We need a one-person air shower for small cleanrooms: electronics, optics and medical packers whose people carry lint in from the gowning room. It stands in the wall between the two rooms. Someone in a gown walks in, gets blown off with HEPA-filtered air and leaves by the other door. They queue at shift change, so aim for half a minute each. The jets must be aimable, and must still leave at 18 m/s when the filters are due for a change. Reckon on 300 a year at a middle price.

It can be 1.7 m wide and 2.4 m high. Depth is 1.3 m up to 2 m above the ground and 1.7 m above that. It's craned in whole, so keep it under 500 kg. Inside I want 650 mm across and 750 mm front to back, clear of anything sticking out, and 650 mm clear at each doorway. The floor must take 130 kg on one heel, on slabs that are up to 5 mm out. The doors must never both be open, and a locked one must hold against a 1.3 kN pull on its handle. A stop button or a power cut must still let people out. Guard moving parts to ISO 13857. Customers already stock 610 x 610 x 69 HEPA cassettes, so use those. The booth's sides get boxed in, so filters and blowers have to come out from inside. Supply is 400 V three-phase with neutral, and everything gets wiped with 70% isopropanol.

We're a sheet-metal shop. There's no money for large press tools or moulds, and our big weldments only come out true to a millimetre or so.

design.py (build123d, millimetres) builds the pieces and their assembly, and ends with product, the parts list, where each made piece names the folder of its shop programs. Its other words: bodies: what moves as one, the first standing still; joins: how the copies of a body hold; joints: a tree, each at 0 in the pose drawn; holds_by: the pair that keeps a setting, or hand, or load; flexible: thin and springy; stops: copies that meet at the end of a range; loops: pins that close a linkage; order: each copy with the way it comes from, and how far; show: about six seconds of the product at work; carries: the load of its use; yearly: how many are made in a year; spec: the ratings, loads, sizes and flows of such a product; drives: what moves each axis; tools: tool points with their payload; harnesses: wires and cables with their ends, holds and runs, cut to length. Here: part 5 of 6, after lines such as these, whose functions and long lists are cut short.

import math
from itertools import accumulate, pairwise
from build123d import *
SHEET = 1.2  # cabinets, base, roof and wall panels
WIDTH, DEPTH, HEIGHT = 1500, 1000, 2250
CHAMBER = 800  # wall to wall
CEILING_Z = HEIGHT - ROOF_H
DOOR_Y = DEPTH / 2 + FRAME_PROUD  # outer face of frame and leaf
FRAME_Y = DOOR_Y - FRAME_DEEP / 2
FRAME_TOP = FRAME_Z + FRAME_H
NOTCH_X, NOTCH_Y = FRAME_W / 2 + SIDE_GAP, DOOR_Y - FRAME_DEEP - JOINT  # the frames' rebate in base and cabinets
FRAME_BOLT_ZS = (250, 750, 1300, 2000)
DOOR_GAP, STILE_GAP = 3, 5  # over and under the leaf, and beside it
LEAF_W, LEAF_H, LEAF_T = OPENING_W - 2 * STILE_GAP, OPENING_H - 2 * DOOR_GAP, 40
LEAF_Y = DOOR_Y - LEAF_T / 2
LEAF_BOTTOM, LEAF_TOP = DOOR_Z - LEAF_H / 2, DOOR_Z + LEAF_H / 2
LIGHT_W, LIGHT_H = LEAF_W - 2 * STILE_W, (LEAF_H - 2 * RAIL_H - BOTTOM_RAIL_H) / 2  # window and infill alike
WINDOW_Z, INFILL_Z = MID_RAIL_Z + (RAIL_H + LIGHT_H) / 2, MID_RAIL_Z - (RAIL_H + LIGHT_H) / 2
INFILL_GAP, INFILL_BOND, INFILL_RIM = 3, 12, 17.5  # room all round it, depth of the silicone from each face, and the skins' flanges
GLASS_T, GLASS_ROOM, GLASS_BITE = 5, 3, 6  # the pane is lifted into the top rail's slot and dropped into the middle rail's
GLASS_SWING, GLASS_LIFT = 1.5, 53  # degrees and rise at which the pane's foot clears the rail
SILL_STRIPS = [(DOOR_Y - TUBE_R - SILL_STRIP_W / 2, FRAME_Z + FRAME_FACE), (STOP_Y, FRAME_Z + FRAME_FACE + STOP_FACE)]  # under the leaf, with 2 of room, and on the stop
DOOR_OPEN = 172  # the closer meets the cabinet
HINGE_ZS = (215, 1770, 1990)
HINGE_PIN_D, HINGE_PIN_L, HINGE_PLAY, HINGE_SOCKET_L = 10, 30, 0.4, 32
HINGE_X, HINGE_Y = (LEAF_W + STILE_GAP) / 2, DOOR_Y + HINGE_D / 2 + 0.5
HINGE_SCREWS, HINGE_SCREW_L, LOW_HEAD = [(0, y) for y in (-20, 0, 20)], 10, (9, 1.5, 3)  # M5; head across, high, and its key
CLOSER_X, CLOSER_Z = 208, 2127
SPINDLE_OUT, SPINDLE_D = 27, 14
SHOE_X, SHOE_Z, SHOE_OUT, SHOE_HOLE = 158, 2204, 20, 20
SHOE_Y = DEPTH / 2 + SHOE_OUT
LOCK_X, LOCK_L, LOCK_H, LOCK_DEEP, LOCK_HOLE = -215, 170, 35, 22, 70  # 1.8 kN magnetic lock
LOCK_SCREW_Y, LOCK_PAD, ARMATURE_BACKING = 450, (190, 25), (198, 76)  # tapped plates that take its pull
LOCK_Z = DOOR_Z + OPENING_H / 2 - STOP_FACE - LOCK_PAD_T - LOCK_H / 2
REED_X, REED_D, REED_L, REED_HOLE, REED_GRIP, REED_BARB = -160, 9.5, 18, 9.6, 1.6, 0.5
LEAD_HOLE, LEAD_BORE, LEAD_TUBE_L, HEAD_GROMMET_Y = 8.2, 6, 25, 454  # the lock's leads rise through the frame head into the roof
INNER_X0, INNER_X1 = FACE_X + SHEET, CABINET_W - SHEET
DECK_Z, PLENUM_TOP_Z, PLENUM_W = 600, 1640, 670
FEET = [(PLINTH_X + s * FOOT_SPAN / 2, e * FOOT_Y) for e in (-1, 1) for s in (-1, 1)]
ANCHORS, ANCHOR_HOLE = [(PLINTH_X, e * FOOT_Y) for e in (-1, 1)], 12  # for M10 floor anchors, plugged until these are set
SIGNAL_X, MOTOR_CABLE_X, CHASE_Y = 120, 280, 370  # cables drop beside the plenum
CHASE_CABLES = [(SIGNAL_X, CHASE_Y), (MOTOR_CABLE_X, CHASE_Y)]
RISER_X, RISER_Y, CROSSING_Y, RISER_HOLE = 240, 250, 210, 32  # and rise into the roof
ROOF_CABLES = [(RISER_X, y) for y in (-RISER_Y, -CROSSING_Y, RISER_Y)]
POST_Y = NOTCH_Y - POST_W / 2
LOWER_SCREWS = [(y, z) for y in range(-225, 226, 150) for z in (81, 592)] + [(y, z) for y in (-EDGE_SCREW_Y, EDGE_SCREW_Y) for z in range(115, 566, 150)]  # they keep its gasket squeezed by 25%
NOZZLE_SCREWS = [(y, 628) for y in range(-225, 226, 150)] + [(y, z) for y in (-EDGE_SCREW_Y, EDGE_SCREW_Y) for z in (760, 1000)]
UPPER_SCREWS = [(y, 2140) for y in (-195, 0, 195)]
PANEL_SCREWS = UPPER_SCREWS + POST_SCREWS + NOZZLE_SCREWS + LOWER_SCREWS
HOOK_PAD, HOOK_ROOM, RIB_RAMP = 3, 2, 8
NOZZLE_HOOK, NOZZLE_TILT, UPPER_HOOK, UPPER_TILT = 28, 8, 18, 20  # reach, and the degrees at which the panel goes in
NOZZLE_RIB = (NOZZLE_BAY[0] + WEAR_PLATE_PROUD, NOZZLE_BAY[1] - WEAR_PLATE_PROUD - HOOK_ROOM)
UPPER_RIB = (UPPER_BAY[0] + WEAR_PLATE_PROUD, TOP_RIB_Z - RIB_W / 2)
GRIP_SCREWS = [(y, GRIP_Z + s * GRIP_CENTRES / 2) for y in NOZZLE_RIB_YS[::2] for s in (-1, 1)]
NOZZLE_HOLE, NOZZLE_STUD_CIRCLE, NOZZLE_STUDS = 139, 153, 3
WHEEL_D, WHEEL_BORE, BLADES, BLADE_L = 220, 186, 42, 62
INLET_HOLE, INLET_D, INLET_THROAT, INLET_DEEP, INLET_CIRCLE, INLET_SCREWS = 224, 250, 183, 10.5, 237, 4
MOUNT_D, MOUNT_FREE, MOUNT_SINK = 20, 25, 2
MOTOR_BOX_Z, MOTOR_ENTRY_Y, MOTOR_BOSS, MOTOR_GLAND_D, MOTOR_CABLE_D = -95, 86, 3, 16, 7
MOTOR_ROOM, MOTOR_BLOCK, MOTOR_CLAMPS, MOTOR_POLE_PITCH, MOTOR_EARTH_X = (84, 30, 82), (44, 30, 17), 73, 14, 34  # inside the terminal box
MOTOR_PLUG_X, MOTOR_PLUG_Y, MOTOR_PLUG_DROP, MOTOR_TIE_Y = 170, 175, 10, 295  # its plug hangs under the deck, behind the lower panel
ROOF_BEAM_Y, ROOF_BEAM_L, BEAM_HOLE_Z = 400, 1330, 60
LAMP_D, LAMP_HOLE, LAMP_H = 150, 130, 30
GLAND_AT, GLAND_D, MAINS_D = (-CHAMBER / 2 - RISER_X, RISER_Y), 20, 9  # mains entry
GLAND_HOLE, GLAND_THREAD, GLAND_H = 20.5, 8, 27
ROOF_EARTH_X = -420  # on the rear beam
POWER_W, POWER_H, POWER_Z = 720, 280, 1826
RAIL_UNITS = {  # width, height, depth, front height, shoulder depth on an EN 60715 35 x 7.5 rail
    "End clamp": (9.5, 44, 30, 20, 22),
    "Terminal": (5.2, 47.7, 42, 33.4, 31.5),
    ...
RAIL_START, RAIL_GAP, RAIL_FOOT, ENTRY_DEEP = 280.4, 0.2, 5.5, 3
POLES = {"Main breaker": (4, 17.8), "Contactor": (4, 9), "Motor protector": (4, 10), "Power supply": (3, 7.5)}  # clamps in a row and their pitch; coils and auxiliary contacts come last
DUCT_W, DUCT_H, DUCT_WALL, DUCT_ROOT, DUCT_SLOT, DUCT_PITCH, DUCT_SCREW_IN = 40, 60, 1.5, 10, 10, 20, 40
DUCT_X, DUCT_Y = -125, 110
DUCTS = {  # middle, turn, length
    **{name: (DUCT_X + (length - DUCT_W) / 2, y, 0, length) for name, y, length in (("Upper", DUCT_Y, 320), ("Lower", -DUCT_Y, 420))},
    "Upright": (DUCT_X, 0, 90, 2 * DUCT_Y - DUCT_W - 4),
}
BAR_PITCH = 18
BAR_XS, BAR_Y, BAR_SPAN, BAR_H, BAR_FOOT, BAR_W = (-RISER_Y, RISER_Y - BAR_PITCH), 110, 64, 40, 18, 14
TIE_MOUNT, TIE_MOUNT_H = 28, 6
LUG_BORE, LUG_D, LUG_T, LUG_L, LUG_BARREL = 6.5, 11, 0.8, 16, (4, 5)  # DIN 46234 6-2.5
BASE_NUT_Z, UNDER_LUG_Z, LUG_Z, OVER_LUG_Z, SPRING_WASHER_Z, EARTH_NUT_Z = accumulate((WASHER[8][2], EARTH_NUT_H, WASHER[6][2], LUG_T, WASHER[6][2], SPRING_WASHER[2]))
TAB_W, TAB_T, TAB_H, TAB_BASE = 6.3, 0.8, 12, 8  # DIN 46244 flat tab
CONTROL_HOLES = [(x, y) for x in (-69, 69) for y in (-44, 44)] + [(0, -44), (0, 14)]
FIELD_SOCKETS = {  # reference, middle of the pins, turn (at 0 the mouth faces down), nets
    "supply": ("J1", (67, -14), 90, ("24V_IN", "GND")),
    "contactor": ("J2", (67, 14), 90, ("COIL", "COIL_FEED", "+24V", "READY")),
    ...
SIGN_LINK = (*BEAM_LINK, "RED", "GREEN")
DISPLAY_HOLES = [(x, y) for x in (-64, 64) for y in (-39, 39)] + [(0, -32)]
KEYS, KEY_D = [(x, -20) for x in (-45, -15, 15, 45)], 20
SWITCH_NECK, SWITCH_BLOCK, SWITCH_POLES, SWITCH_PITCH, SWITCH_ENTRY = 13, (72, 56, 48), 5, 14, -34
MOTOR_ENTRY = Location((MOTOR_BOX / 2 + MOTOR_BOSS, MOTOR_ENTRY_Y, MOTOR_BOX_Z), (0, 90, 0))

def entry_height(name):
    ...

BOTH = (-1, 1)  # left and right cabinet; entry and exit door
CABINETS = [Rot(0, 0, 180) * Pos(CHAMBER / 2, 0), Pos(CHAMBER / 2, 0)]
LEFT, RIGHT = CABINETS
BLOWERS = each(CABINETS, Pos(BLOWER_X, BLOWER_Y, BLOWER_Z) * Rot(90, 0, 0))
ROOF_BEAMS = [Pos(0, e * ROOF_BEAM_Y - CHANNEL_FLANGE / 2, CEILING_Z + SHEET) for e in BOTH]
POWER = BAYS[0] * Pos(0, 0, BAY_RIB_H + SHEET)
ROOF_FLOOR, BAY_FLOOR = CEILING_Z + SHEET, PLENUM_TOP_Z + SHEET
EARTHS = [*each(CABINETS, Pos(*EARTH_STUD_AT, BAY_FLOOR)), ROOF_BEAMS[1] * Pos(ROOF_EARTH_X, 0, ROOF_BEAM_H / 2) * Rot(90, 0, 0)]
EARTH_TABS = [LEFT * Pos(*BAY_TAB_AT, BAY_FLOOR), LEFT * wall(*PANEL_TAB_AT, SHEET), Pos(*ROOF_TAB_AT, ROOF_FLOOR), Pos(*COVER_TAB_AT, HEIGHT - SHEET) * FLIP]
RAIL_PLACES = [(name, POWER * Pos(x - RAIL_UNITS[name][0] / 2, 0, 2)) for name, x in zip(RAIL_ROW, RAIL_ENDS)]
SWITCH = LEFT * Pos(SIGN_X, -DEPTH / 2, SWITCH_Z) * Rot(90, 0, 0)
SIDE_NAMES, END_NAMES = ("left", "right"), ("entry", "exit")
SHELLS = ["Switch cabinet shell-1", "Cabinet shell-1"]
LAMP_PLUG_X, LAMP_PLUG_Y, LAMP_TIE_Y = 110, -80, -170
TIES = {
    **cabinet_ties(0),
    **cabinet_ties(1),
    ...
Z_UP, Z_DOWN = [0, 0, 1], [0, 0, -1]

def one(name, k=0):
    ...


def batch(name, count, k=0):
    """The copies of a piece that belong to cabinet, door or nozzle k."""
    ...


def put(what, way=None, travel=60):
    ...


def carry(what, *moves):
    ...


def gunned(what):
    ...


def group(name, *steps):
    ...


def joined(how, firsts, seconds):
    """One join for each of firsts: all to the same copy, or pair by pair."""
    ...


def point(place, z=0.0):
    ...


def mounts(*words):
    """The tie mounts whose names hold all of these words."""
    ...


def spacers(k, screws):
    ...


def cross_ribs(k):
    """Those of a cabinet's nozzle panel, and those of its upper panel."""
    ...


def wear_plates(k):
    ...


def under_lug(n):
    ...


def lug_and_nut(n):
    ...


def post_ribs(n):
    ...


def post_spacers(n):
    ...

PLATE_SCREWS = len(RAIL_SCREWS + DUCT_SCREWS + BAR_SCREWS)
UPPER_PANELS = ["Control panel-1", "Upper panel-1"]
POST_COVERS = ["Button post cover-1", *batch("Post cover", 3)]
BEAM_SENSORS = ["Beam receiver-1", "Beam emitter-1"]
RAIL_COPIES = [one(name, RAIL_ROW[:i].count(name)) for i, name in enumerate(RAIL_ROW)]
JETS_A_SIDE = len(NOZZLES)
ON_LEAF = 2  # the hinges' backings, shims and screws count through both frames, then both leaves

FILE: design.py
def cabinet_joins(k):
    """Sheet is spot welded where it laps and TIG stitched where it butts; studs are capacitor welded, nuts projection welded."""
    shell, seat = SHELLS[k], one("Filter wall", k)
    decks = [one(name, k) for name in ("Cabinet floor", "Blower deck", "Plenum top", "Cabinet top")]
    sides = [one("Ported plenum side", k), one("Plenum side", k)]
    cheeks = [one("Scroll motor side", k), one("Scroll inlet side", k)]
    bars, dishes = batch("Seat bar", 4, k), batch("Nozzle dish", JETS_A_SIDE, k)
    return [
        *joined("weld", [*decks, *sides, one("Face frame", k)], shell),
        *joined("weld", [*batch("Bay rib", 2, k), *batch("Wall rib", 2, k)], shell),
        *joined("weld", batch("Lifting weld nut", 2, k), batch("Lifting pad", 2, k)),
        *joined("weld", batch("Lifting pad", 2, k), decks[3]),
        *joined("weld", [shell] * 2, batch("Lifting pad", 2, k)),
        *joined("press", batch("Plinth nut", 4, k), one("Plinth", k)),
        *joined("press", batch("Roof nut", 4, k), decks[3]),
        *joined("weld", batch("Foot weld nut", len(FEET), k), [bearer for bearer in batch("Foot bearer", 2, k) for _ in BOTH]),
        *joined("weld", batch("Foot bearer", 2, k), one("Plinth", k)),
        *joined("weld", one("Earth stud", k), decks[2]),
        *joined("weld", [*decks, *sides, *wear_plates(k)], one("Face frame", k)),
        *joined("weld", [*sides, *decks[1:3], *batch("Filter ledge", 3, k), *batch("Clamp stud", 4, k), *bars], seat),
        *joined("weld", bars, bars[1:] + bars[:1]),
        *joined("press", batch("Test port nut", 2, k), sides[0]),
        *joined("glue", one("Seat sealant", k), seat),
        *joined("snap", batch("Anchor plug", len(ANCHORS), k), batch("Foot bearer", 2, k)),
        *joined("weld", one("Blower stool", k), decks[0]),
        *joined("press", batch("Panel nut", len(PANEL_SCREWS), k), one("Face frame", k)),
        *joined("press", batch("Stool nut", 4, k), one("Blower stool", k)),
        *joined("glue", [one("Sign plate", k), one("Sign mask", k)], shell),
        *joined("glue", one("Outlet gasket", k), decks[1]),
        *joined("weld", [*cheeks, one("Outlet flange", k)], one("Scroll wrap", k)),
        *joined("weld", cheeks, one("Blower base", k)),
        *joined("weld", cheeks, one("Outlet flange", k)),
        *joined("weld", [one("Impeller hub", k), *batch("Impeller vane", BLADES, k)], one("Impeller disc", k)),
        *joined("weld", batch("Impeller vane", BLADES, k), one("Impeller ring", k)),
        *joined("weld", [*batch("Nozzle panel rib", 3, k), *cross_ribs(k)[0]], one("Nozzle panel", k)),
        *joined("weld", batch("Nozzle stud", JETS_A_SIDE * NOZZLE_STUDS, k), [dish for dish in dishes for _ in range(NOZZLE_STUDS)]),
        *joined("weld", [one("Top rib", k), *batch("Upper panel rib", 4, k), *cross_ribs(k)[1]], UPPER_PANELS[k]),
        *joined("weld", batch("Upper panel rib", 4, k), one("Top rib", k)),
        *joined("weld", one("Prefilter pocket", k), one("Lower panel", k)),
        *joined("press", batch("Grille nut", 4, k), one("Lower panel", k)),
        *joined("glue", [one(f"{name} panel gasket", k) for name in ("Nozzle", "Lower", "Upper")], [one("Nozzle panel", k), one("Lower panel", k), UPPER_PANELS[k]]),
        *joined("press", spacers(k, NOZZLE_SCREWS), one("Nozzle panel gasket", k)),
        *joined("press", spacers(k, LOWER_SCREWS), one("Lower panel gasket", k)),
        *joined("press", spacers(k, UPPER_SCREWS), one("Upper panel gasket", k)),
    ]


def door_joins(k):
    """TIG welds, ground flush and brushed. The top rail's backings are spot welded from its open ends."""
    end = END_NAMES[k].capitalize()
    jambs, stiles = [one("Frame jamb", k), f"{end} hinge jamb-1"], [one("Lock stile", k), one("Hinge stile", k)]
    head, head_bar, top = f"{end} frame head-1", f"{end} head stop-1", f"{end} top rail-1"
    rails = [one("Bottom rail", k), one("Middle rail", k), top]
    return [
        *joined("weld", [*jambs, head_bar], head),
        *joined("weld", [*jambs, one("Sill stop", k)], one("Frame sill", k)),
        *joined("weld", batch("Jamb stop", 2, k), jambs),
        *joined("glue", batch("Sill strip", len(SILL_STRIPS), k), [one("Frame sill", k), one("Sill stop", k)]),
        *joined("weld", batch("Frame hinge flag", 3, k), batch("Hinge pin", 3, k)),
        *joined("weld", batch("Hinge backing", 3, k), jambs[1]),
        *joined("crimp", batch("Frame rivet nut", 8, k), [jamb for jamb in jambs for _ in FRAME_BOLT_ZS]),
        *joined("weld", one("Lock pad", k), head_bar),
        *joined("snap", [one("Door sensor", k), one("Sensor magnet", k)], [head, top]),
        *joined("glue", [one("Lead tube", k), one("Head seal", k), one("Sill seal", k), *batch("Joint seal", 2, k)], [head_bar, head, one("Frame sill", k), *jambs]),
        *joined("glue", [one("Ceiling seal", k)] * 2, [head, one("Ceiling angle", k)]),
        *joined("glue", batch("Jamb gasket", 2, k), batch("Jamb stop", 2, k)),
        *joined("glue", batch("Cross gasket", 2, k), [one("Sill stop", k), head_bar]),
        *[join for gasket in batch("Jamb gasket", 2, k) for join in joined("glue", batch("Cross gasket", 2, k), gasket)],
        *[join for upright in stiles for join in joined("weld", rails, upright)],
        *joined("weld", batch("Stile cap", 4, k), stiles * 2),
        *joined("weld", [one("Closer backing", k), one("Armature backing", k)], top),
        *joined("weld", batch("Door hinge flag", 3, k), batch("Hinge socket", 3, k)),
        *joined("weld", batch("Hinge backing", 3, ON_LEAF + k), stiles[1]),
        *joined("press", batch("Hinge bush", 3, k), batch("Hinge socket", 3, k)),
        *joined("press", batch("Armature guide pin", 2, k), one("Lock armature", k)),
        *joined("glue", batch("Infill pan", 2, k), one("Infill core", k)),
        *joined("glue", batch("Infill block", 2, k), rails[0]),
        *[join for n in (2 * k, 2 * k + 1) for join in joined("glue", [one("Infill pan", n), *stiles, *rails[:2]], one("Infill seal", n))],
        *joined("weld", one("Glass channel", k), rails[1]),
        *joined("glue", batch("Setting block", 2, k), one("Glass channel", k)),
        *joined("glue", [*batch("Pane edge seal", 2, k), *batch("Glazing wedge", 4, k)], one("Window pane", k)),
        *joined("glue", [*batch("Pane edge seal", 2, k), *batch("Glazing wedge", 4, k)], [*stiles, *[slotted for slotted in rails[1:] for _ in BOTH]]),
    ]


def plinth_steps(k):
    side, bearers = SIDE_NAMES[k], (2 * k, 2 * k + 1)
    return [
        group(
            f"{side} plinth",
            put(one("Plinth", k)), put(batch("Plinth nut", 4, k), Z_DOWN, 80),
            *[step for n in bearers for step in (group(f"bearer {n + 1}", put(one("Foot bearer", n)), put(batch("Foot weld nut", 2, n), Z_DOWN)), put(f"@bearer {n + 1}", Z_DOWN, 80))],
        ),
        put(f"@{side} plinth", [BOTH[k], 0, 0]),
    ]


def cabinet_steps(k):
    """A cabinet is welded, coated and fitted out lying on the conveyor."""
    s, side = BOTH[k], SIDE_NAMES[k]
    front, behind, inlet, motor = [-s, 0, 0], [s, 0, 0], [0, -s, 0], [0, s, 0]
    ribs = [put(batch("Bay rib", 2, k), front, 400)] if k else [
        step for n in range(2) for step in (group(f"rib {n + 1}", put(one("Bay rib", n)), put(batch("Power plate nut", 2, n), behind)), put(f"@rib {n + 1}", front, 400))
    ]
    electrics = [
        put(["Main switch plate-1", "Main switch handle-1"], inlet), *[carry(what, [0, -120, 0], [400, 0, 0]) for what in (mounts("switch"), "Main switch nut-1", "Main switch block-1")],
        group(
            "power plate",
            put("Power plate-1"), put([*batch("Rail nut", PLATE_SCREWS), *batch("Board standoff", len(CONTROL_HOLES))], behind),
            put(["DIN rail-1", *batch("Tie bar", 2), *mounts("plate")], front), *[put(f"{name} duct-1", front, 80) for name in DUCTS], put(batch("Rail screw", PLATE_SCREWS), front, 80),
            *[put(name, front, 140) for name in RAIL_COPIES], put("Control board-1", front, 140), put(batch("Board screw", len(CONTROL_HOLES)), front, 140),
        ),
        put("@power plate", front, 400), put(batch("Power plate screw", 4), front, 400),
        *[carry(part, [0, 0, 60], [400, 0, 0]) for part in lug_and_nut(0)], *[put(f"{name} duct lid-1", front, 400) for name in DUCTS],
    ]
    return [
        group(
            f"{side} cabinet",
            put(SHELLS[k]),
            group(f"{side} floor", put(one("Blower stool", k)), put(batch("Stool nut", 4, k), Z_DOWN, 160), put(one("Cabinet floor", k), Z_DOWN)),
            put(f"@{side} floor", Z_DOWN, 200), put(one("Blower deck", k), Z_UP, 1650), put(batch("Wall rib", 2, k), front, 400), put(one("Plenum side", k), Z_UP, 1650),
            group(f"{side} ported side", put(one("Ported plenum side", k)), put(batch("Test port nut", 2, k), motor)), put(f"@{side} ported side", Z_UP, 1650),
            group(
                f"{side} filter wall",
                put(one("Filter wall", k)), put([*batch("Filter ledge", 3, k), *batch("Clamp stud", 4, k)], front),
                *[put(bar, behind) for bar in batch("Seat bar", 4, k)],
            ),
            put(f"@{side} filter wall", Z_UP, 1650), put(one("Plenum top", k), Z_UP, 600),
            *ribs, put([one("Earth stud", k), *["Earth tab-1"] * (k == 0)], Z_UP, 550),
            group(f"{side} top", put(one("Cabinet top", k)), put([*batch("Roof nut", 4, k), *batch("Lifting pad", 2, k)], Z_DOWN), put(batch("Lifting weld nut", 2, k), Z_DOWN)),
            put(f"@{side} top", Z_UP),
            group(f"{side} face frame", put(one("Face frame", k)), put([*wear_plates(k), *batch("Panel nut", len(PANEL_SCREWS), k)], behind)),
            put(f"@{side} face frame", front),
            gunned(one("Seat sealant", k)), *[carry(batch(f"Test port {part}", 2, k), [0, -s * 45, 0], [-s * 400, 0, 0]) for part in ("washer", "screw")],
            put(batch("Cabinet grommet", len(2 * CHASE_CABLES + ROOF_CABLES), k), Z_UP), put(one("Outlet gasket", k), Z_DOWN), put(one("Sign plate", k), motor),
            put(one("Sign mask", k), inlet), carry(one("Sign board", k), [0, -s * 150, 0], [-s * 400, 0, 0]), put(batch("Sign screw", 2, k), inlet),
            carry(mounts(side, "high") + mounts(side, "low"), [0, s * 45, 0], [-s * 400, 0, 0]),
            carry([mounts(side, "motor")[-1], *mounts(side, "beam")], [0, 0, -40], [-s * 400, 0, 0]), carry(mounts(side, "bay"), [0, 0, 60], [-s * 400, 0, 0]),
            *[carry(part, [0, 0, 60], [-s * 400, 0, 0]) for part in under_lug(k)],
            put([name for part in ("stud plate", "rubber", "nut plate") for name in batch(f"Mount {part}", 4, k)], Z_UP),
            group(
                f"{side} blower",
                put(one("Scroll motor side", k)), put(one("Scroll wrap", k), inlet), put(one("Scroll inlet side", k), inlet),
                put(one("Outlet flange", k), Z_UP), put(one("Blower base", k), Z_DOWN),
                put([one(f"Motor {part}", k) for part in ("housing", "cowl", "terminal block", "shaft")], motor, 250), put(batch("Motor screw", 4, k), inlet, 160), put(one("Motor gland", k), behind),
                group(
                    f"{side} impeller",
                    put(one("Impeller hub", k)), put(one("Impeller disc", k), inlet), put(batch("Impeller vane", BLADES, k), inlet), put(one("Impeller ring", k), inlet),
                ),
                put(f"@{side} impeller", inlet, 160), put(one("Hub washer", k), inlet, 160), put(one("Hub screw", k), inlet, 160),
                put(one("Inlet ring", k), inlet), put(one("Inlet guard", k), inlet), put(batch("Inlet screw", INLET_SCREWS, k), inlet),
            ),
            put(f"@{side} blower", front, 400), put(batch("Mount screw", 4, k), Z_UP),
            put([one(f"HEPA filter {part}", k) for part in ("frame", "media", "gasket")], front, 220),
            put(batch("Filter clamp", 4, k), front, 220), put(batch("Clamp nut", 4, k), front, 220),
            *electrics * (k == 0),
        ),
        put(f"@{side} cabinet", Z_UP, 100), *[carry(batch(name, 4, k), [0, 0, 60], [-s * 400, 0, 0]) for name in ("Plinth washer", "Plinth screw")],
        *[carry(batch(name, 2, 2 * k + n), [0, 0, 60], [0, -s * e * 130, 0], [-s * 400, 0, 0]) for name in ("Foot washer", "Foot lock nut") for n, e in enumerate(BOTH)],
        *[carry(plug, [0, 0, 60], [0, -s * e * 130, 0], [-s * 400, 0, 0]) for plug, e in zip(batch("Anchor plug", len(ANCHORS), k), BOTH)],
    ]


def panel_steps(k):
    """The wall panels are carried in through the open doorway; the hooked ones are swung home on their hooks."""
    s, side = BOTH[k], SIDE_NAMES[k]
    front, behind, away, out = [-s, 0, 0], [s, 0, 0], [-s * 300, 0, 0], [0, -1100, 0]
    jets = lambda name, count=1: batch(name, JETS_A_SIDE * count, k)
    swung = lambda z, angle, way: {"turn": {"at": [s * (CHAMBER / 2 + INNER_X0 + SHEET), 0, z], "axis": [0, way * s, 0], "angle": angle}}
    stop_button = [put(["Emergency stop body-1", "Emergency stop head-1"], front), put("Emergency stop nut-1", behind), put("Emergency stop contacts-1", behind)]
    display = [
        put("Earth tab-2", behind), put(batch("Display standoff", len(DISPLAY_HOLES)), front), put("Key foil-1", front), put(batch("Key pad", len(KEYS)), behind),
        put(["Display board-1", "Loudspeaker-1", *mounts("display")], behind), put(batch("Display screw", len(DISPLAY_HOLES)), behind),
    ]
    screws, steps = batch("Panel screw", len(PANEL_SCREWS), k), []
    for n in (2 * k, 2 * k + 1):
        steps += [
            group(f"post {n + 1}", put(POST_COVERS[n]), put(post_ribs(n), behind), put(one("Post gasket", n), behind), put(post_spacers(n), behind), *stop_button * (n == 0)),
            carry(f"@post {n + 1}", away, [0, 0, 60], out),
        ]
    return steps + [
        group(
            f"{side} upper panel",
            put(UPPER_PANELS[k]), put(one("Top rib", k), behind), put([*batch("Upper panel rib", 4, k), *cross_ribs(k)[1]], behind), *display * (k == 0),
            put(one("Upper panel gasket", k), behind), put(spacers(k, UPPER_SCREWS), behind),
        ),
        carry(f"@{side} upper panel", [0, 0, UPPER_HOOK + 2], away, [0, 0, -150], out) | swung(UPPER_RIB[0] - UPPER_HOOK + HOOK_PAD, UPPER_TILT, -1),
        group(
            f"{side} nozzle panel",
            put(one("Nozzle panel", k)), put([*batch("Nozzle panel rib", 3, k), *cross_ribs(k)[0]], behind),
            *[step for n in range(k * JETS_A_SIDE, (k + 1) * JETS_A_SIDE) for step in (
                group(f"dish {n + 1}", put(one("Nozzle dish", n)), put(batch("Nozzle stud", NOZZLE_STUDS, n), behind)), put(f"@dish {n + 1}", front),
            )],
            put(jets("Nozzle ball"), behind), put(jets("Friction ring"), behind), put(jets("Nozzle retainer"), behind, 90), put(jets("Nozzle nut", NOZZLE_STUDS), behind, 90),
            put(one("Nozzle panel gasket", k), behind, 90), put(spacers(k, NOZZLE_SCREWS), behind, 90),
            put(batch("Panel grip", 2, k), front), put(batch("Grip screw", len(GRIP_SCREWS), k), behind),
        ),
        carry(f"@{side} nozzle panel", [0, 0, -NOZZLE_HOOK], away, out) | swung(NOZZLE_RIB[1] + NOZZLE_HOOK - HOOK_PAD, NOZZLE_TILT, 1),
        group(
            f"{side} lower panel",
            put(one("Lower panel", k)), put([one("Prefilter pocket", k), *batch("Grille nut", 4, k)], behind), put(one("Lower panel gasket", k), behind), put(spacers(k, LOWER_SCREWS), behind),
            put(BEAM_SENSORS[k], behind), put(one("Beam nut", 2 * k), front), put(one("Beam nut", 2 * k + 1), behind),
        ),
        carry(f"@{side} lower panel", away, [0, 0, 60], out),
        carry(screws[:len(UPPER_SCREWS)], away, [0, 0, -150], out), carry(screws[len(UPPER_SCREWS):], away, out),
        carry([one("Prefilter frame", k), one("Prefilter mat", k)], away, out), carry(one("Return grille", k), away, out), put(batch("Grille screw", 4, k), front),
    ]


def hinge_backing_steps(tube, k):
    lowest, *upper = batch("Hinge backing", 3, k)
    return [put(tube), put(lowest, Z_DOWN, 300), put(upper, Z_UP, 550)]


def hinge_steps(k, on_leaf):
    """Three halves are made up on the bench, then screwed to jamb or stile."""
    barrel, flag, way = ("Hinge socket", "Door hinge flag", [1, 0, 0]) if on_leaf else ("Hinge pin", "Frame hinge flag", [-1, 0, 0])
    steps = [put(batch("Hinge shim", 3, ON_LEAF * on_leaf + k), way)]
    for n in range(3 * k, 3 * k + 3):
        half = f"{barrel.lower()} {n + 1}"
        steps += [group(half, put(one(barrel, n)), put(one(flag, n), [0, -BOTH[k], 0]), *[put(one("Hinge bush", n), Z_DOWN)] * on_leaf), put(f"@{half}", way)]
    return [*steps, put(batch("Hinge screw", 3 * len(HINGE_SCREWS), ON_LEAF * on_leaf + k), way)]


def frame_steps(k):
    e, end = BOTH[k], END_NAMES[k]
    outside, left, right = [0, e, 0], [-1, 0, 0], [1, 0, 0]
    nuts = batch("Frame rivet nut", 8, k)
    return [
        group(
            f"{end} frame",
            put(one("Frame sill", k)), put(one("Frame jamb", k), Z_UP),
            group(f"{end} hinge jamb", *hinge_backing_steps(f"{end.capitalize()} hinge jamb-1", k)), put(f"@{end} hinge jamb", Z_UP), put(f"{end.capitalize()} frame head-1", Z_UP),
            put(batch("Jamb stop", 2, k), [0, -e, 0]), put([one("Sill stop", k), f"{end.capitalize()} head stop-1"], [0, -e, 0]),
            put(one("Lock pad", k), Z_DOWN), *hinge_steps(k, on_leaf=False),
            put(nuts[:4], left), put(nuts[4:], right), put([one("Door sensor", k), one("Lead tube", k)], Z_DOWN), put([one("Head grommet", k), one("Head seal", k)], Z_UP),
            put(one("Sill seal", k), [0, -e, 0]), put(batch("Sill strip", len(SILL_STRIPS), k), Z_UP),
            put(batch("Jamb gasket", 2, k), outside, 35), put(batch("Cross gasket", 2, k), outside),
            put(one("Lock magnet", k), Z_DOWN), put(batch("Lock screw", 2, k), Z_DOWN),
        ),
        put(f"@{end} frame", outside, 120), put(batch("Frame shim", len(nuts), k), outside),
        *[carry(batch(name, 4, 2 * k + n), [s * 30, 0, 0], [0, e * (POST_Y - FRAME_Y), 0], [-s * 300, 0, 0]) for name in ("Frame washer", "Frame screw") for n, s in enumerate(BOTH)],
    ]

def door_steps(k):
    e, end = BOTH[k], END_NAMES[k]
    outside, inside, left, right = [0, e, 0], [0, -e, 0], [-1, 0, 0], [1, 0, 0]
    caps, roses = batch("Stile cap", 4, k), batch("Handle rose", 4, k)
    lean, drop = math.radians(GLASS_SWING), GLASS_LIFT + 2 * GLASS_BITE
    swing = {"at": [0, e * (LEAF_Y - GLASS_LIFT / lean), WINDOW_Z + LIGHT_H / 2], "axis": [e, 0, 0], "angle": GLASS_SWING}  # the pane drops as its foot swings in
    wedge_ways = [([0, 0, up * 10], [0, s * 60, 0]) for up in (1, -1) for s in BOTH]
    return [
        group(
            f"{end} leaf",
            put(f"{end.capitalize()} top rail-1"), put(one("Closer backing", k), right, 250), put(one("Armature backing", k), left, 250),
            group(f"{end} hinge stile", *hinge_backing_steps(one("Hinge stile", k), ON_LEAF + k)), put(f"@{end} hinge stile", right),
            group(f"{end} middle rail", put(one("Middle rail", k)), put(one("Glass channel", k), left, LEAF_W)),
            put(f"@{end} middle rail", left), put(one("Bottom rail", k), left), put(one("Lock stile", k), left), put(caps[:2], Z_DOWN), put(caps[2:], Z_UP),
            *hinge_steps(k, on_leaf=True),
            carry([*batch("Setting block", 2, k), *batch("Infill block", 2, k)], [0, 0, 20], [0, e * 60, 0]),
            group(f"{end} infill", put(one("Infill pan", 2 * k)), put(one("Infill core", k), outside), put(one("Infill pan", 2 * k + 1), outside)),
            carry(f"@{end} infill", [0, 0, INFILL_GAP / 2], [0, e * 60, 0]), gunned(batch("Infill seal", 2, k)),
            {**carry(one("Window pane", k), [0, e * lean * drop, -drop], [0, e * 60, 0]), "turn": swing},
            *[carry(wedge, *way) for wedge, way in zip(batch("Glazing wedge", 4, k), wedge_ways)], gunned(batch("Pane edge seal", 2, k)),
            put(batch("Handle sleeve", 2, k), inside), put(roses[::2], outside), put(one("Outer handle", k), outside), put(roses[1::2], inside),
            put(batch("Handle spigot", 2, k), inside), put(batch("Handle bolt", 2, k), inside, 80), put(one("Inner handle", k), inside), put(batch("Handle set screw", 2, k), Z_DOWN),
            group(f"{end} armature", put(one("Lock armature", k)), put(batch("Armature guide pin", 2, k), outside)),
            put(one("Armature spacer", k), inside), put(one("Armature washer", k), inside), put(f"@{end} armature", inside), put(one("Armature screw", k), inside),
            put(one("Sensor magnet", k), Z_UP),
        ),
        {**carry(f"@{end} leaf", [0, 0, HINGE_PIN_L + 5], [0, e * 200, 0]), "turn": {"at": [HINGE_X, e * HINGE_Y, 0], "axis": [0, 0, -e], "angle": 90}},
        put([one(f"Closer {part}", k) for part in ("body", "arm", "link", "shoe")], outside, 100),
        put([*batch("Closer screw", 4, k), *batch("Shoe screw", 2, k)], outside, 30),
    ]


def door_bodies(k):
    end = END_NAMES[k]
    counts = {
        "Hinge stile": 1, "Lock stile": 1, "Stile cap": 4, "Bottom rail": 1, "Middle rail": 1, "Closer backing": 1, "Infill pan": 2, "Infill core": 1, "Window pane": 1,
        "Glass channel": 1, "Setting block": 2, "Pane edge seal": 2, "Glazing wedge": 4, "Hinge socket": 3, "Hinge bush": 3, "Door hinge flag": 3, "Outer handle": 1, "Inner handle": 1,
        "Handle rose": 4, "Handle sleeve": 2, "Handle spigot": 2, "Handle bolt": 2, "Handle set screw": 2, "Lock armature": 1, "Armature washer": 1,
        "Armature spacer": 1, "Armature guide pin": 2, "Armature backing": 1, "Armature screw": 1, "Sensor magnet": 1, "Closer body": 1, "Closer screw": 4,
        "Infill seal": 2, "Infill block": 2,
    }
    fixings = [copy for name, count in (("backing", 3), ("shim", 3), ("screw", 3 * len(HINGE_SCREWS))) for copy in batch(f"Hinge {name}", count, ON_LEAF + k)]
    return {
        f"{end} door": [f"{end.capitalize()} top rail-1", *[copy for name, count in counts.items() for copy in batch(name, count, k)], *fixings],
        f"{end} closer arm": [one("Closer arm", k)],
        f"{end} closer link": [one("Closer link", k)],
    }


def door_joints(k):
    e, end = BOTH[k], END_NAMES[k]
    hinge = lambda name, on, x, y, z: {"name": f"{end} {name}", "type": "hinge", "on": on, "moves": f"{end} {name}", "at": [x, e * y, z], "axis": [0, 0, -e]}
    return [
        {**hinge("door", "booth", HINGE_X, HINGE_Y, HINGE_ZS[1]), "range": [0, DOOR_OPEN], "holds_by": "hand"},  # let go, its closer shuts it
        hinge("closer arm", f"{end} door", CLOSER_X, DOOR_Y + SPINDLE_OUT, CLOSER_Z),
        hinge("closer link", "booth", SHOE_X, SHOE_Y, SHOE_Z - 3),
    ]


MOTOR = "three-phase induction motor, frame 71 B14 with terminal box, 0.55 kW, 2800 rpm, 230/400 V"
MOUNT = f"anti-vibration mount {MOUNT_D} x {MOUNT_FREE}, M6 male and female, 40 Shore A"
HEPA_FILTER = "HEPA filter 610 x 610 x 69, 99.99% at 0.3 um, 1000 m3/h at 220 Pa"
PREFILTER = "panel air filter G3, 500 x 300 x 20, washable polyester"
CLOSER = "overhead door closer EN 1154 size 2, with arm and shoe"
STOP_BUTTON = "mushroom emergency stop switch 22 mm, latching, two NC contacts, 24 V 3 A"
MAIN_SWITCH = "rotary main switch, IEC 60947-3 disconnector, 4-pole 20 A 400 V with earth terminal, 22 mm fixing, lockable in off"
GLAND = "nylon cable gland M20 with lock nut, for cables of 6 to 12 mm"


# ================================================================ wiring
# Supply: 400 V 3N~ 50 Hz, 3.2 A, by the roof gland straight to the lockable main switch, then to the rail terminals and the 4-pole C10 main breaker.
# Each cabinet and the roof has its own earth stud, the control panel and the roof cover a lead; toothed washers bond the base and the door frames.
# Motors: main breaker - contactor - one protector each (set to 1.4 A) - 4 x 1.0 cable down the chase - plug - the motor's own lead; the right one crosses the roof from its own terminals.
# L1, L2 and L3 go to U, W and V, so that the shafts turn anticlockwise, seen from their ends (IEC 60034-8).
# 24 V DC, 1.3 A: control breaker - rail supply - control board J1 and its 2 A fuse. The stop button's two contacts (J3) break the contactor coil's and the locks' feed.
# Outputs: contactor coil 0.2 A (J2), locks 0.25 A each (J5, J6), ceiling lamp 0.4 A (J7), signs 10 mA (J4, J8), display and loudspeaker at 5 V (J9).
# Inputs: door contacts (J5, J6), the protectors' auxiliary contacts in series (J2), keys (J9), light barrier (J4); its receiver and emitter plug into the sign boards.
PHASES, WINDINGS = ("brown", "black", "grey"), "UWV"
EARTH = "green-yellow"
SIGNAL_COLOURS = ("brown", "white", "green", "yellow", "grey", "pink", "blue", "red")
MAINS_AMPS, MOTOR_AMPS, PSU_AMPS, CONTROL_AMPS, COIL_AMPS, LOCK_AMPS, LAMP_AMPS, SIGNAL_AMPS = 3.2, 1.4, 0.4, 1.3, 0.2, 0.25, 0.4, 0.04
MAINS_CORES = [*[(f"L{n}", colour, MAINS_AMPS) for n, colour in enumerate(PHASES, 1)], ("N", "blue", PSU_AMPS), ("PE", EARTH, 0)]
DOOR_PARTS = ("lock", "contact")
SUPPLY_TERMINALS, MOTOR_TERMINALS = [*batch("Terminal", 4), "Earth terminal-1"], [*batch("Terminal", 7)[4:], "Earth terminal-2"]
BOND_TERMINALS = batch("Earth terminal", 2, 1)
RAIL_AT = {copy: place for copy, (_, place) in zip(RAIL_COPIES, RAIL_PLACES)}
STRIP_Y, DOOR_PLUG_Y, ROOF_ARCH = 85, 320, 45
WIRED_AFTER = "Roof screw-1"

FREE_LENGTHS = {  # of the stretch that leads to each hold or end
    "Supply": {"gland": 30, "switch in": 505, "cores": 25, "line": 80},
    "Feed": {"switch out": 220, "bar": 370, "fan out": 25, "Terminal-1": 70, "Terminal-2": 70, "Terminal-3": 65, "Terminal-4": 70, "Earth terminal-1": 95},
    "Power plate": {
        "plate": 91, "left motor high": 475, "left motor low": 555, "left motor": 390, "motor": 76, "corner": 42, "to 24 V": 81, "to coil": 20,
        "24 V": 46, "coil": 46, "stud": 310, "upper supply": 64, "upper control": 66, "upper right": 65, "upper left": 65,
        "upper contactor": 80, "upper slot 4": 206, "upper slot 5": 20, "upper slot 7": 40, "upper slot 9": 40, "upper slot 11": 40, "upper main": 122,
        "lower supply": 65, "lower control": 66, "lower right": 65, "lower left": 65, "lower contactor": 80, "lower main": 66, "lower Earth terminal-3": 85,
        "lower Earth terminal-2": 85, "lower Terminal-7": 86, "lower Terminal-6": 85, "lower Terminal-5": 85, "lower Earth terminal-1": 85, "lower Terminal-4": 85,
        "lower Terminal-3": 86, "lower Terminal-2": 86, "lower Terminal-1": 85, "lower slot 4": 90, "lower slot 5": 20, "lower slot 7": 40, "lower slot 9": 40,
        "lower slot 11": 40, "lower slot 14": 60, "lower slot 16": 40, "lower slot 17": 20, "lower slot 18": 20, "lower slot 19": 20,
    },
    "Right motor": {
        "bar": 25, "roof motor 1": 428, "to roof stud": 61, "roof motor 2": 91, "roof motor 3": 272, "roof motor 4": 282, "roof motor 5": 282, "to stud": 530,
        "right motor high": 535, "right motor low": 555, "right motor": 390, "motor": 76, "Terminal-5": 70, "Terminal-6": 70, "Terminal-7": 70,
        "Earth terminal-2": 70, "Earth terminal-3": 90, "Earth terminal-4": 90, "roof earth": 125, "roof stud": 125, "stud": 270,
    },
    **dict.fromkeys(("Left motor lead", "Right motor lead"), {"gland": 250, "cores": 30, "windings": 57, "frame": 82}),
    "Roof": {
        "bar": 10, "roof signal 1": 428, "roof signal 2": 150, "entry door": 80, "exit door": 73, "lamp": 74, "exit sign": 85, "roof signal 3": 272,
        "roof signal 4": 282, "roof signal 5": 282, "right bay 1": 780, "right bay 2": 282, "sign": 350, "roof lamp": 215, "light": 80, "roof exit 1": 160, "roof exit 2": 111,
        "roof exit 3": 111, "roof exit 4": 111, "entry lock": 145, "entry contact": 150, "exit lock": 145, "exit contact": 145,
    },
    "Lamp": {"lamp": 330},
    "Panel earth": {"cover": 380},
    "Cover earth": {"cover": 380},
    "Entry lock": {"lock": 225},
    "Entry contact": {"contact": 245},
    "Exit lock": {"lock": 230},
    "Exit contact": {"contact": 255},
    "Left chase": {"meet": 190, "left signal high": 350, "left signal low": 555, "left beam": 400, "sensor": 320, "stop": 260, "cores": 325, "upper": 65, "lower": 65},
    "Right chase": {"right signal high": 535, "right signal low": 555, "right beam": 400, "sensor": 320},
    "Entry sign": {"sign": 205},
    "Display": {"left bay": 290, "display": 700, "panel": 110},
    "Loudspeaker": {"tags": 160},
}


def at(place, x=0.0, y=0.0, z=0.0):
    return point(place * Pos(x, y), z)


def toward(place, x, y, z):
    return point(Rot(*place.orientation) * Pos(x, y), z)


def harness(name, ends, holds, runs, wires=(), cables=(), after=WIRED_AFTER):
    """Puts each stretch's free length into the runs."""
    runs = [run if isinstance(run, dict) else {"via": run} for run in runs]
    for run in runs:
        lengths = (FREE_LENGTHS.get(name, {}).get(stop, 0) for stop in run["via"][1:] if isinstance(stop, str))
        run["via"] = [item for stop in run["via"][:-1] for item in ([stop, next(lengths)] if isinstance(stop, str) else [stop])] + run["via"][-1:]
    return {"name": name, "after": after, "ends": ends, "holds": holds, "runs": runs, "wires": list(wires), "cables": list(cables)}


def ties(bundle, *names):
    return {
        name: {"tie": one("Tie mount", list(TIES).index(name)), "at": point(TIES[name][1], TIE_MOUNT_H + bundle / 2), "along": toward(TIES[name][1], 1, 0, 0)}
        for name in names
    }


def bar_tie(k, n, bundle):
    return {"tie": one("Tie bar", k), "at": at(POWER, BAR_XS[k] + n * BAR_PITCH, BAR_Y, BAR_H + bundle / 2), "along": Z_UP}


def rail_x(copy):
    return (POWER.inverse() * RAIL_AT[copy]).position.X


def clamps(copy, side):
    """The row of screw clamps on top (1) or underneath (-1) a rail unit."""
    name, place = copy.split("-")[0], RAIL_AT[copy]
    mouth = at(place, 0, side * (RAIL_UNITS[name][1] / 2 - ENTRY_DEEP), entry_height(name))
    row = {"row": toward(place, -1, 0, 0), "pitch": POLES[name][1]} if name in POLES else {}
    return {"on": copy, "by": "ferrule", "at": mouth, "out": [0, 0, side], **row}


def field_plug(name):
    return {"board": "Control board-1", "ref": FIELD_SOCKETS[name][0], "fitted_in_place": True, "keyed": "coding profiles"}


def signal_cable(start, end, nets, amps, mm2=0.25):
    cores = [[net, str(pin), str(pin), colour, load] for pin, (net, colour, load) in enumerate(zip(nets, SIGNAL_COLOURS, amps), 1) if net]
    return {"kind": f"{len(cores)}x{mm2} cable", "from": start, "to": end, "cores": cores}


def sign_cable(k, start, end):
    nets = [a if a in (b, None) else f"{a}>{b}" for a, b in zip(FIELD_SOCKETS[f"{END_NAMES[k]} sign"][3], SIGN_LINK)]
    return signal_cable(start, end, nets, [SIGNAL_AMPS] * len(nets))


def motor_cores(k):
    return [*[(f"{phase}{k + 1}", colour, MOTOR_AMPS) for phase, colour in zip(WINDINGS, PHASES)], ("PE", EARTH, 0)]


def power_cable(kind, d, start, end, cores):
    return {"kind": kind, "d": d, "from": start, "to": end, "cores": [[net, str(pin), str(pin), colour, amps] for pin, (net, colour, amps) in enumerate(cores, 1)]}


def down(k, x, y, z):
    """Through a grommet in one of a cabinet's decks."""
    return [at(CABINETS[k], x, y, z + 15), at(CABINETS[k], x, y, z - 15)]


def from_roof(k, y):
    return [at(CABINETS[k], RISER_X - ROOF_ARCH, y, CEILING_Z + ROOF_ARCH), at(CABINETS[k], RISER_X, y, CEILING_Z)]


def motor_plug(k, supply_side):
    """One half of an inline pair M12 S, 3 + PE, 630 V 12 A (IEC 61076-2-111), with sockets on the supply's side."""
    mate = f"{SIDE_NAMES[k].capitalize()} motor lead.plug" if supply_side else f"{('Power plate', 'Right motor')[k]}.motor"
    return {
        "on": one("Blower deck", k), "by": "M12 power 4", "at": at(CABINETS[k], MOTOR_PLUG_X, MOTOR_PLUG_Y, DECK_Z - MOTOR_PLUG_DROP),
        "out": toward(CABINETS[k], 0, BOTH[supply_side], 0), "mates": mate, "fitted_in_place": True,
    }


def motor_drop(k):
    """End, holds and way of a motor cable from the plenum top downward."""
    side = SIDE_NAMES[k]
    high, low, last = f"{side} motor high", f"{side} motor low", f"{side} motor"
    way = [*down(k, MOTOR_CABLE_X, CHASE_Y, PLENUM_TOP_Z), high, low, *down(k, MOTOR_CABLE_X, CHASE_Y, DECK_Z), last, "motor"]
    return {"motor": motor_plug(k, True)}, ties(MOTOR_CABLE_D, high, low, last), way


def motor_lead(k):
    """Wired into the terminal box on the bench; it goes in and comes out with the blower."""
    entry = BLOWERS[k] * MOTOR_ENTRY
    clamp = {"by": "ferrule", "out": toward(entry, 0, 0, 1)}
    ends = {
        "plug": {**motor_plug(k, False), "after": one("Mount screw", 4 * k)},
        "cores": {"by": "strip", "at": point(entry, -GLAND_THREAD - 5), "along": toward(entry, 0, 0, -1)},
        "windings": {"on": one("Motor terminal block", k), "at": point(entry, -MOTOR_CLAMPS), "row": toward(entry, 1, 0, 0), "pitch": MOTOR_POLE_PITCH, **clamp},
        "frame": {"on": one("Motor housing", k), "at": at(entry, MOTOR_EARTH_X, 0, -MOTOR_CLAMPS), **clamp},
    }
    terminals = {"PE": "frame.1", **{f"{winding}{k + 1}": f"windings.{n}" for n, winding in enumerate(sorted(WINDINGS), 1)}}
    wires = [[net, f"cores.{pin}", terminals[net], f"1.0 mm2 {colour}", amps] for pin, (net, colour, amps) in enumerate(motor_cores(k), 1)]
    holds = {"gland": {"by": one("Motor gland", k), "at": point(entry, GLAND_H - 10), "along": toward(entry, 0, 0, -1)}}
    runs = [["plug", "gland", "cores"], ["cores", "windings"], ["cores", "frame"]]
    cable = power_cable("4x1.0 motor cable", MOTOR_CABLE_D, "plug", "cores", motor_cores(k))
    return harness(f"{SIDE_NAMES[k].capitalize()} motor lead", ends, holds, runs, wires, [cable], after=one("Motor gland", k))


def switch_clamps(side):
    """The main switch's line (1) or load (-1) side."""
    mouth = at(SWITCH, 0, side * (SWITCH_BLOCK[1] / 2 - ENTRY_DEEP), SWITCH_ENTRY)
    return {"on": "Main switch block-1", "by": "ferrule", "at": mouth, "out": [0, 0, side], "row": [1, 0, 0], "pitch": SWITCH_PITCH}


def supply_lead():
    """With the main switch off, only this cable and the switch's shrouded line clamps stay live."""
    cores = [(net if net == "PE" else f"0{net}", colour, amps) for net, colour, amps in MAINS_CORES]
    ends = {
        "site": {"by": "open", "at": [*GLAND_AT, HEIGHT + GLAND_H + 20], "out": Z_DOWN},
        "cores": {"by": "strip", "at": at(TIES["switch in"][1], 25, 0, TIE_MOUNT_H + MAINS_D / 2), "along": Z_DOWN}, "line": switch_clamps(1),
    }
    holds = {"gland": {"by": "Mains gland-1", "at": [*GLAND_AT, HEIGHT + GLAND_H - 10], "along": Z_DOWN}, **ties(MAINS_D, "switch in")}
    runs = [["site", "gland", at(LEFT, RISER_X, -RISER_Y, CEILING_Z), at(SWITCH, 20, 190, -130), "switch in", "cores"], ["cores", "line"]]
    wires = [[net, f"cores.{pin}", f"line.{pin}", f"1.5 mm2 {colour}", amps] for pin, (net, colour, amps) in enumerate(cores, 1)]
    return harness("Supply", ends, holds, runs, wires, [power_cable("5x1.5 mains cable", MAINS_D, "site", "cores", cores)])


def switched_feed():
    ends = {"load": switch_clamps(-1), **{copy: clamps(copy, 1) for copy in SUPPLY_TERMINALS}}
    holds = {**ties(MAINS_D, "switch out"), "bar": bar_tie(1, 1, MAINS_D), "fan out": {"at": at(POWER, RISER_Y, STRIP_Y, BAR_H + MAINS_D / 2), "along": Z_DOWN}}
    runs = [
        {"via": ["load", at(SWITCH, 45, -80, SWITCH_ENTRY), "switch out", at(POWER, RISER_Y + 45, BAR_Y + 45, BAR_H + MAINS_D), "bar", "fan out"], "cover": "ties"},
        *[["fan out", copy] for copy in SUPPLY_TERMINALS],
    ]
    wires = [[net, f"load.{pin}", f"{copy}.1", f"1.5 mm2 {colour}", amps] for pin, ((net, colour, amps), copy) in enumerate(zip(MAINS_CORES, SUPPLY_TERMINALS), 1)]
    return harness("Feed", ends, holds, runs, wires, after="Power plate screw-1")


def plate_wiring():
    """Single wires in the three ducts; the left motor's cable starts at the lower duct's end."""
    devices = {"supply": "Power supply-1", "control": "Control breaker-1", "right": "Motor protector-2", "left": "Motor protector-1", "contactor": "Contactor-1", "main": "Main breaker-1"}
    terminals = {copy: copy for copy in [*SUPPLY_TERMINALS, *MOTOR_TERMINALS, BOND_TERMINALS[0]][::-1]}
    laid = lambda x, y: at(POWER, x, y, DUCT_H / 2)
    motor, holds, drop = motor_drop(0)
    ends = {
        **motor, "24 V": field_plug("supply"), "coil": field_plug("contactor"), "stud": earth_ring(0),
        "cores": {"by": "strip", "at": laid(DUCT_X - DUCT_W, -DUCT_Y), "along": [0, -1, 0]},
    }
    holds |= {name: {"at": laid(DUCT_X, y), "along": Z_UP} for name, y in (("to 24 V", -1.5 * DUCT_PITCH), ("to coil", -0.5 * DUCT_PITCH))}
    holds["corner"] = {"at": laid(DUCT_X, -DUCT_Y), "along": [0, 1, 0]}
    runs = [
        ["cores", "plate", *drop], ["cores", "corner"], {"via": ["corner", "to 24 V", "to coil"], "in": "Upright duct-1"}, ["to 24 V", "24 V"], ["to coil", "coil"],
        ["corner", laid(DUCT_X - DUCT_PITCH / 2, -DUCT_Y - DUCT_W / 2), "stud"],
    ]
    holds |= ties(MOTOR_CABLE_D, "plate")
    for side, duct, units, trunk in ((1, "Upper", devices, ["to coil", laid(DUCT_X, DUCT_Y)]), (-1, "Lower", devices | terminals, ["corner"])):
        for name, copy in units.items():
            slot = (rail_x(copy) - DUCT_X) // DUCT_PITCH
            x, end, branch = DUCT_X + (slot + 0.5) * DUCT_PITCH, f"{duct.lower()} {name}", f"{duct.lower()} slot {slot:g}"
            ends[end], out = clamps(copy, side), laid(x, side * (DUCT_Y - DUCT_W / 2))
            if end == "upper main":
                trunk += [laid(x, DUCT_Y), out, end]
                continue
            trunk += [branch] * (branch not in holds)
            holds[branch] = {"at": laid(x, side * DUCT_Y), "along": [0, 1, 0]}
            runs.append({"via": [branch, out, end], "dressed": True})
        runs.append({"via": trunk, "in": f"{duct} duct-1"})
    wires = [
        ["N", "lower Terminal-4.1", "lower main.4", "1.5 mm2 blue", PSU_AMPS],
        ["1N", "upper main.4", "lower supply.2", "1.5 mm2 blue", PSU_AMPS],
        ["1L1", "upper main.1", "upper control.1", "1.5 mm2 brown", PSU_AMPS],
        ["2L1", "lower control.1", "lower supply.1", "1.5 mm2 brown", PSU_AMPS],
        ["PE", "lower Earth terminal-1.1", "stud.1", f"2.5 mm2 {EARTH}", 0],
        ["PE", "lower Earth terminal-2.1", "cores.4", f"1.0 mm2 {EARTH}", 0],
        ["PE", f"lower {BOND_TERMINALS[0]}.1", "lower supply.3", f"1.5 mm2 {EARTH}", 0],
        ["24V_IN", "upper supply.1", "24 V.1", "0.75 mm2 red", CONTROL_AMPS],
        ["GND", "upper supply.2", "24 V.2", "0.75 mm2 white", CONTROL_AMPS],
        ["COIL", "coil.1", "lower contactor.4", "0.75 mm2 violet", COIL_AMPS],
        ["COIL_FEED", "coil.2", "upper contactor.4", "0.75 mm2 red", COIL_AMPS],
        ["+24V", "coil.3", "upper left.4", "0.75 mm2 red", SIGNAL_AMPS],
        ["LEFT_READY", "lower left.4", "lower right.4", "0.75 mm2 violet", SIGNAL_AMPS],
        ["READY", "upper right.4", "coil.4", "0.75 mm2 violet", SIGNAL_AMPS],
    ]
    for n, (phase, colour) in enumerate(zip(WINDINGS, PHASES), 1):
        wires += [
            [f"L{n}", f"lower Terminal-{n}.1", f"lower main.{n}", f"1.5 mm2 {colour}", MAINS_AMPS],
            [f"1L{n}", f"upper main.{n}", f"upper contactor.{n}", f"1.5 mm2 {colour}", 2 * MOTOR_AMPS],
            [f"T{n}", f"lower contactor.{n}", f"upper right.{n}", f"1.5 mm2 {colour}", 2 * MOTOR_AMPS],
            [f"T{n}", f"upper right.{n}", f"upper left.{n}", f"1.5 mm2 {colour}", MOTOR_AMPS],
            [f"{phase}1", f"lower left.{n}", f"cores.{n}", f"1.0 mm2 {colour}", MOTOR_AMPS],
            [f"{phase}2", f"lower right.{n}", f"lower {MOTOR_TERMINALS[n - 1]}.1", f"1.0 mm2 {colour}", MOTOR_AMPS],
        ]
    return harness("Power plate", ends, holds, runs, wires, [power_cable("4x1.0 motor cable", MOTOR_CABLE_D, "cores", "motor", motor_cores(0))], after="Power plate screw-1")


def earth_ring(n):
    leaves = at(EARTHS[n], LUG_L, 0, LUG_Z + LUG_BARREL[0] / 2)
    return {"on": one("Earth stud", n), "drawn": one("Earth lug", n), "by": "ring M6", "at": leaves, "out": toward(EARTHS[n], 1, 0, 0), "row": toward(EARTHS[n], 0, 0, 1)}


def right_motor_cable():
    """Two bonding wires go along, each from its own terminal: to the roof's stud, and to the right cabinet's."""
    bundle, x, roof = 10.5, BAR_XS[1] - BAR_PITCH, [name for name in TIES if name.startswith("roof motor")]
    motor, holds, drop = motor_drop(1)
    ends = {
        **motor, "cores": {"by": "strip", "at": at(POWER, x, STRIP_Y, BAR_H + bundle / 2), "along": Z_UP},
        "roof stud": earth_ring(2), "stud": earth_ring(1), **{copy: clamps(copy, 1) for copy in MOTOR_TERMINALS + BOND_TERMINALS},
    }
    holds |= {
        "bar": bar_tie(1, -1, bundle), **ties(bundle, *roof), **ties(7.5, "roof earth"),
        "to roof stud": {"at": [ROOF_EARTH_X, CROSSING_Y, ROOF_FLOOR + TIE_MOUNT_H + bundle / 2], "along": [1, 0, 0]},
        "to stud": {"at": at(RIGHT, RISER_X + 10, RISER_Y + 20, POWER_Z), "along": Z_DOWN},
    }
    runs = [
        ["cores", "bar", *from_roof(0, -CROSSING_Y)[::-1], roof[0], "to roof stud", *roof[1:], *from_roof(1, RISER_Y), "to stud", *drop],
        *[["cores", copy] for copy in MOTOR_TERMINALS], *[["bar", copy] for copy in BOND_TERMINALS], ["to roof stud", "roof earth", "roof stud"], ["to stud", "stud"],
    ]
    wires = [
        *[[net, f"{copy}.1", f"cores.{pin}", f"1.0 mm2 {colour}", amps] for pin, ((net, colour, amps), copy) in enumerate(zip(motor_cores(1), MOTOR_TERMINALS), 1)],
        *[["PE", f"{copy}.1", f"{stud}.1", f"2.5 mm2 {EARTH}", 0] for copy, stud in zip(BOND_TERMINALS, ("roof stud", "stud"))],
    ]
    return harness("Right motor", ends, holds, runs, wires, [power_cable("4x1.0 motor cable", MOTOR_CABLE_D, "cores", "motor", motor_cores(1))])


def door_plug(k, part, cable_side):
    """One half of an inline pair that lies in the roof, behind the beam."""
    e, name = BOTH[k], f"{END_NAMES[k]} {part}"
    return {
        "on": "Roof pan-1", "by": "JST SM 2", "at": [LOCK_X + 12 * DOOR_PARTS.index(part) - 6, e * DOOR_PLUG_Y, ROOF_FLOOR + 4], "out": [0, -e if cable_side else e, 0],
        "row": [1, 0, 0], "mates": f"{name.capitalize()}.plug" if cable_side else f"Roof.{name}", "fitted_in_place": True, "keyed": "pins on the lock, sockets on the contact",
    }


def lamp_plug(way, mate):
    return {"on": "Roof pan-1", "by": "JST SM 2", "at": [LAMP_PLUG_X, LAMP_PLUG_Y, ROOF_FLOOR + 4], "out": [0, way, 0], "row": [1, 0, 0], "mates": mate, "fitted_in_place": True}


def lamp_lead():
    """Its loop lets the lamp hang below the ceiling, and a hand reach the plug through the hole."""
    ends = {"plug": lamp_plug(1, "Roof.light"), "lamp": {"on": "Ceiling lamp-1", "by": "lead", "at": [0, LAMP_HOLE / 2 - 0.5, CEILING_Z + LAMP_H / 2], "out": [0, 1, 0]}}
    run = ["plug", [LAMP_PLUG_X / 2, LAMP_HOLE, CEILING_Z + LAMP_H / 2], "lamp"]
    return harness("Lamp", ends, {}, [run], cables=[signal_cable("plug", "lamp", FIELD_SOCKETS["lamp"][3], [LAMP_AMPS] * 2)])


def earth_lead(name, first, loop):
    """From a tab on the booth to the next one, on a cover. Its loop lets the cover come off far enough to unplug it."""
    tabs = {"booth": first, "cover": first + 1}
    ends = {end: {"on": one("Earth tab", n), "by": "spade 6.3", "at": point(EARTH_TABS[n], TAB_H), "out": toward(EARTH_TABS[n], 0, 0, 1)} for end, n in tabs.items()}
    return harness(name, ends, {}, [["booth", loop, "cover"]], [["PE", "booth.1", "cover.1", f"2.5 mm2 {EARTH}", 0]])


def door_cores(k, part):
    """Net, pin on the control board, pin in the inline pair, colour and current."""
    first, nets = 2 * DOOR_PARTS.index(part), FIELD_SOCKETS[f"{END_NAMES[k]} door"][3]
    return [[nets[first + n], str(first + n + 1), str(n + 1), SIGNAL_COLOURS[n], SIGNAL_AMPS if first else LOCK_AMPS] for n in range(2)]


def roof_cables():
    roof, sockets = [name for name in TIES if name.startswith("roof signal")], ("entry door", "exit door", "lamp", "exit sign")
    across = [name for name in TIES if name.startswith("roof exit")]
    bundle, pairs = 14, [(k, end, part) for k, end in enumerate(END_NAMES) for part in DOOR_PARTS]
    ends = {
        **{name: field_plug(name) for name in sockets}, **{f"{end} {part}": door_plug(k, part, True) for k, end, part in pairs},
        "light": lamp_plug(-1, "Lamp.plug"),
        "sign": {"board": "Sign board-2", "ref": "J1", "fitted_in_place": True},
    }
    holds = {"bar": bar_tie(0, 0, bundle), **ties(bundle, *roof[:2]), **ties(7.5, roof[2], *across), **ties(5, *roof[3:], "roof lamp", "right bay 1", "right bay 2")}
    holds["fan out"] = {"at": at(POWER, BAR_XS[0], BAR_Y - 10, BAR_H + bundle / 2), "along": Z_UP}
    runs = [
        {"via": ["fan out", "bar", *from_roof(0, RISER_Y)[::-1], *roof[:2]], "cover": "ties"},
        *[["fan out", name] for name in sockets],
        [*roof[1:], *from_roof(1, -RISER_Y), "right bay 1", "right bay 2", "sign"], [roof[2], "roof lamp", "light"],
        [roof[1], *across], *[[across[-1] if k else roof[1], f"{end} {part}"] for k, end, part in pairs],
    ]
    cables = [
        *[{"kind": "2x0.25 cable", "from": f"{end} door", "to": f"{end} {part}", "cores": door_cores(k, part)} for k, end, part in pairs],
        signal_cable("lamp", "light", FIELD_SOCKETS["lamp"][3], [LAMP_AMPS] * 2), sign_cable(1, "exit sign", "sign"),
    ]
    return harness("Roof", ends, holds, runs, cables=cables)


def door_leads(k, part):
    """A lock's or door contact's own leads, threaded up through the frame head and the roof beam."""
    e, x = BOTH[k], LOCK_X + 4 * DOOR_PARTS.index(part) - 2
    piece, root = {"lock": ("Lock magnet", [LOCK_X, e * LOCK_SCREW_Y, LOCK_Z + LOCK_H / 2]), "contact": ("Door sensor", [REED_X, e * LEAF_Y, LEAF_TOP + DOOR_GAP + REED_L])}[part]
    ends = {"plug": door_plug(k, part, False), part: {"on": one(piece, k), "by": "lead", "at": root, "out": Z_UP, "row": [1, 0, 0], "pitch": 1.6}}
    run = ["plug", at(ROOF_BEAMS[k], x, 0, BEAM_HOLE_Z), [x, e * NOTCH_Y, ROOF_FLOOR + BEAM_HOLE_Z], [x, e * HEAD_GROMMET_Y, FRAME_TOP], part]
    wires = [[net, f"plug.{pin}", f"{part}.{pin}", f"AWG24 {colour}", amps] for net, _, pin, colour, amps in door_cores(k, part)]
    return harness(f"{END_NAMES[k].capitalize()} {part}", ends, {}, [run], wires)
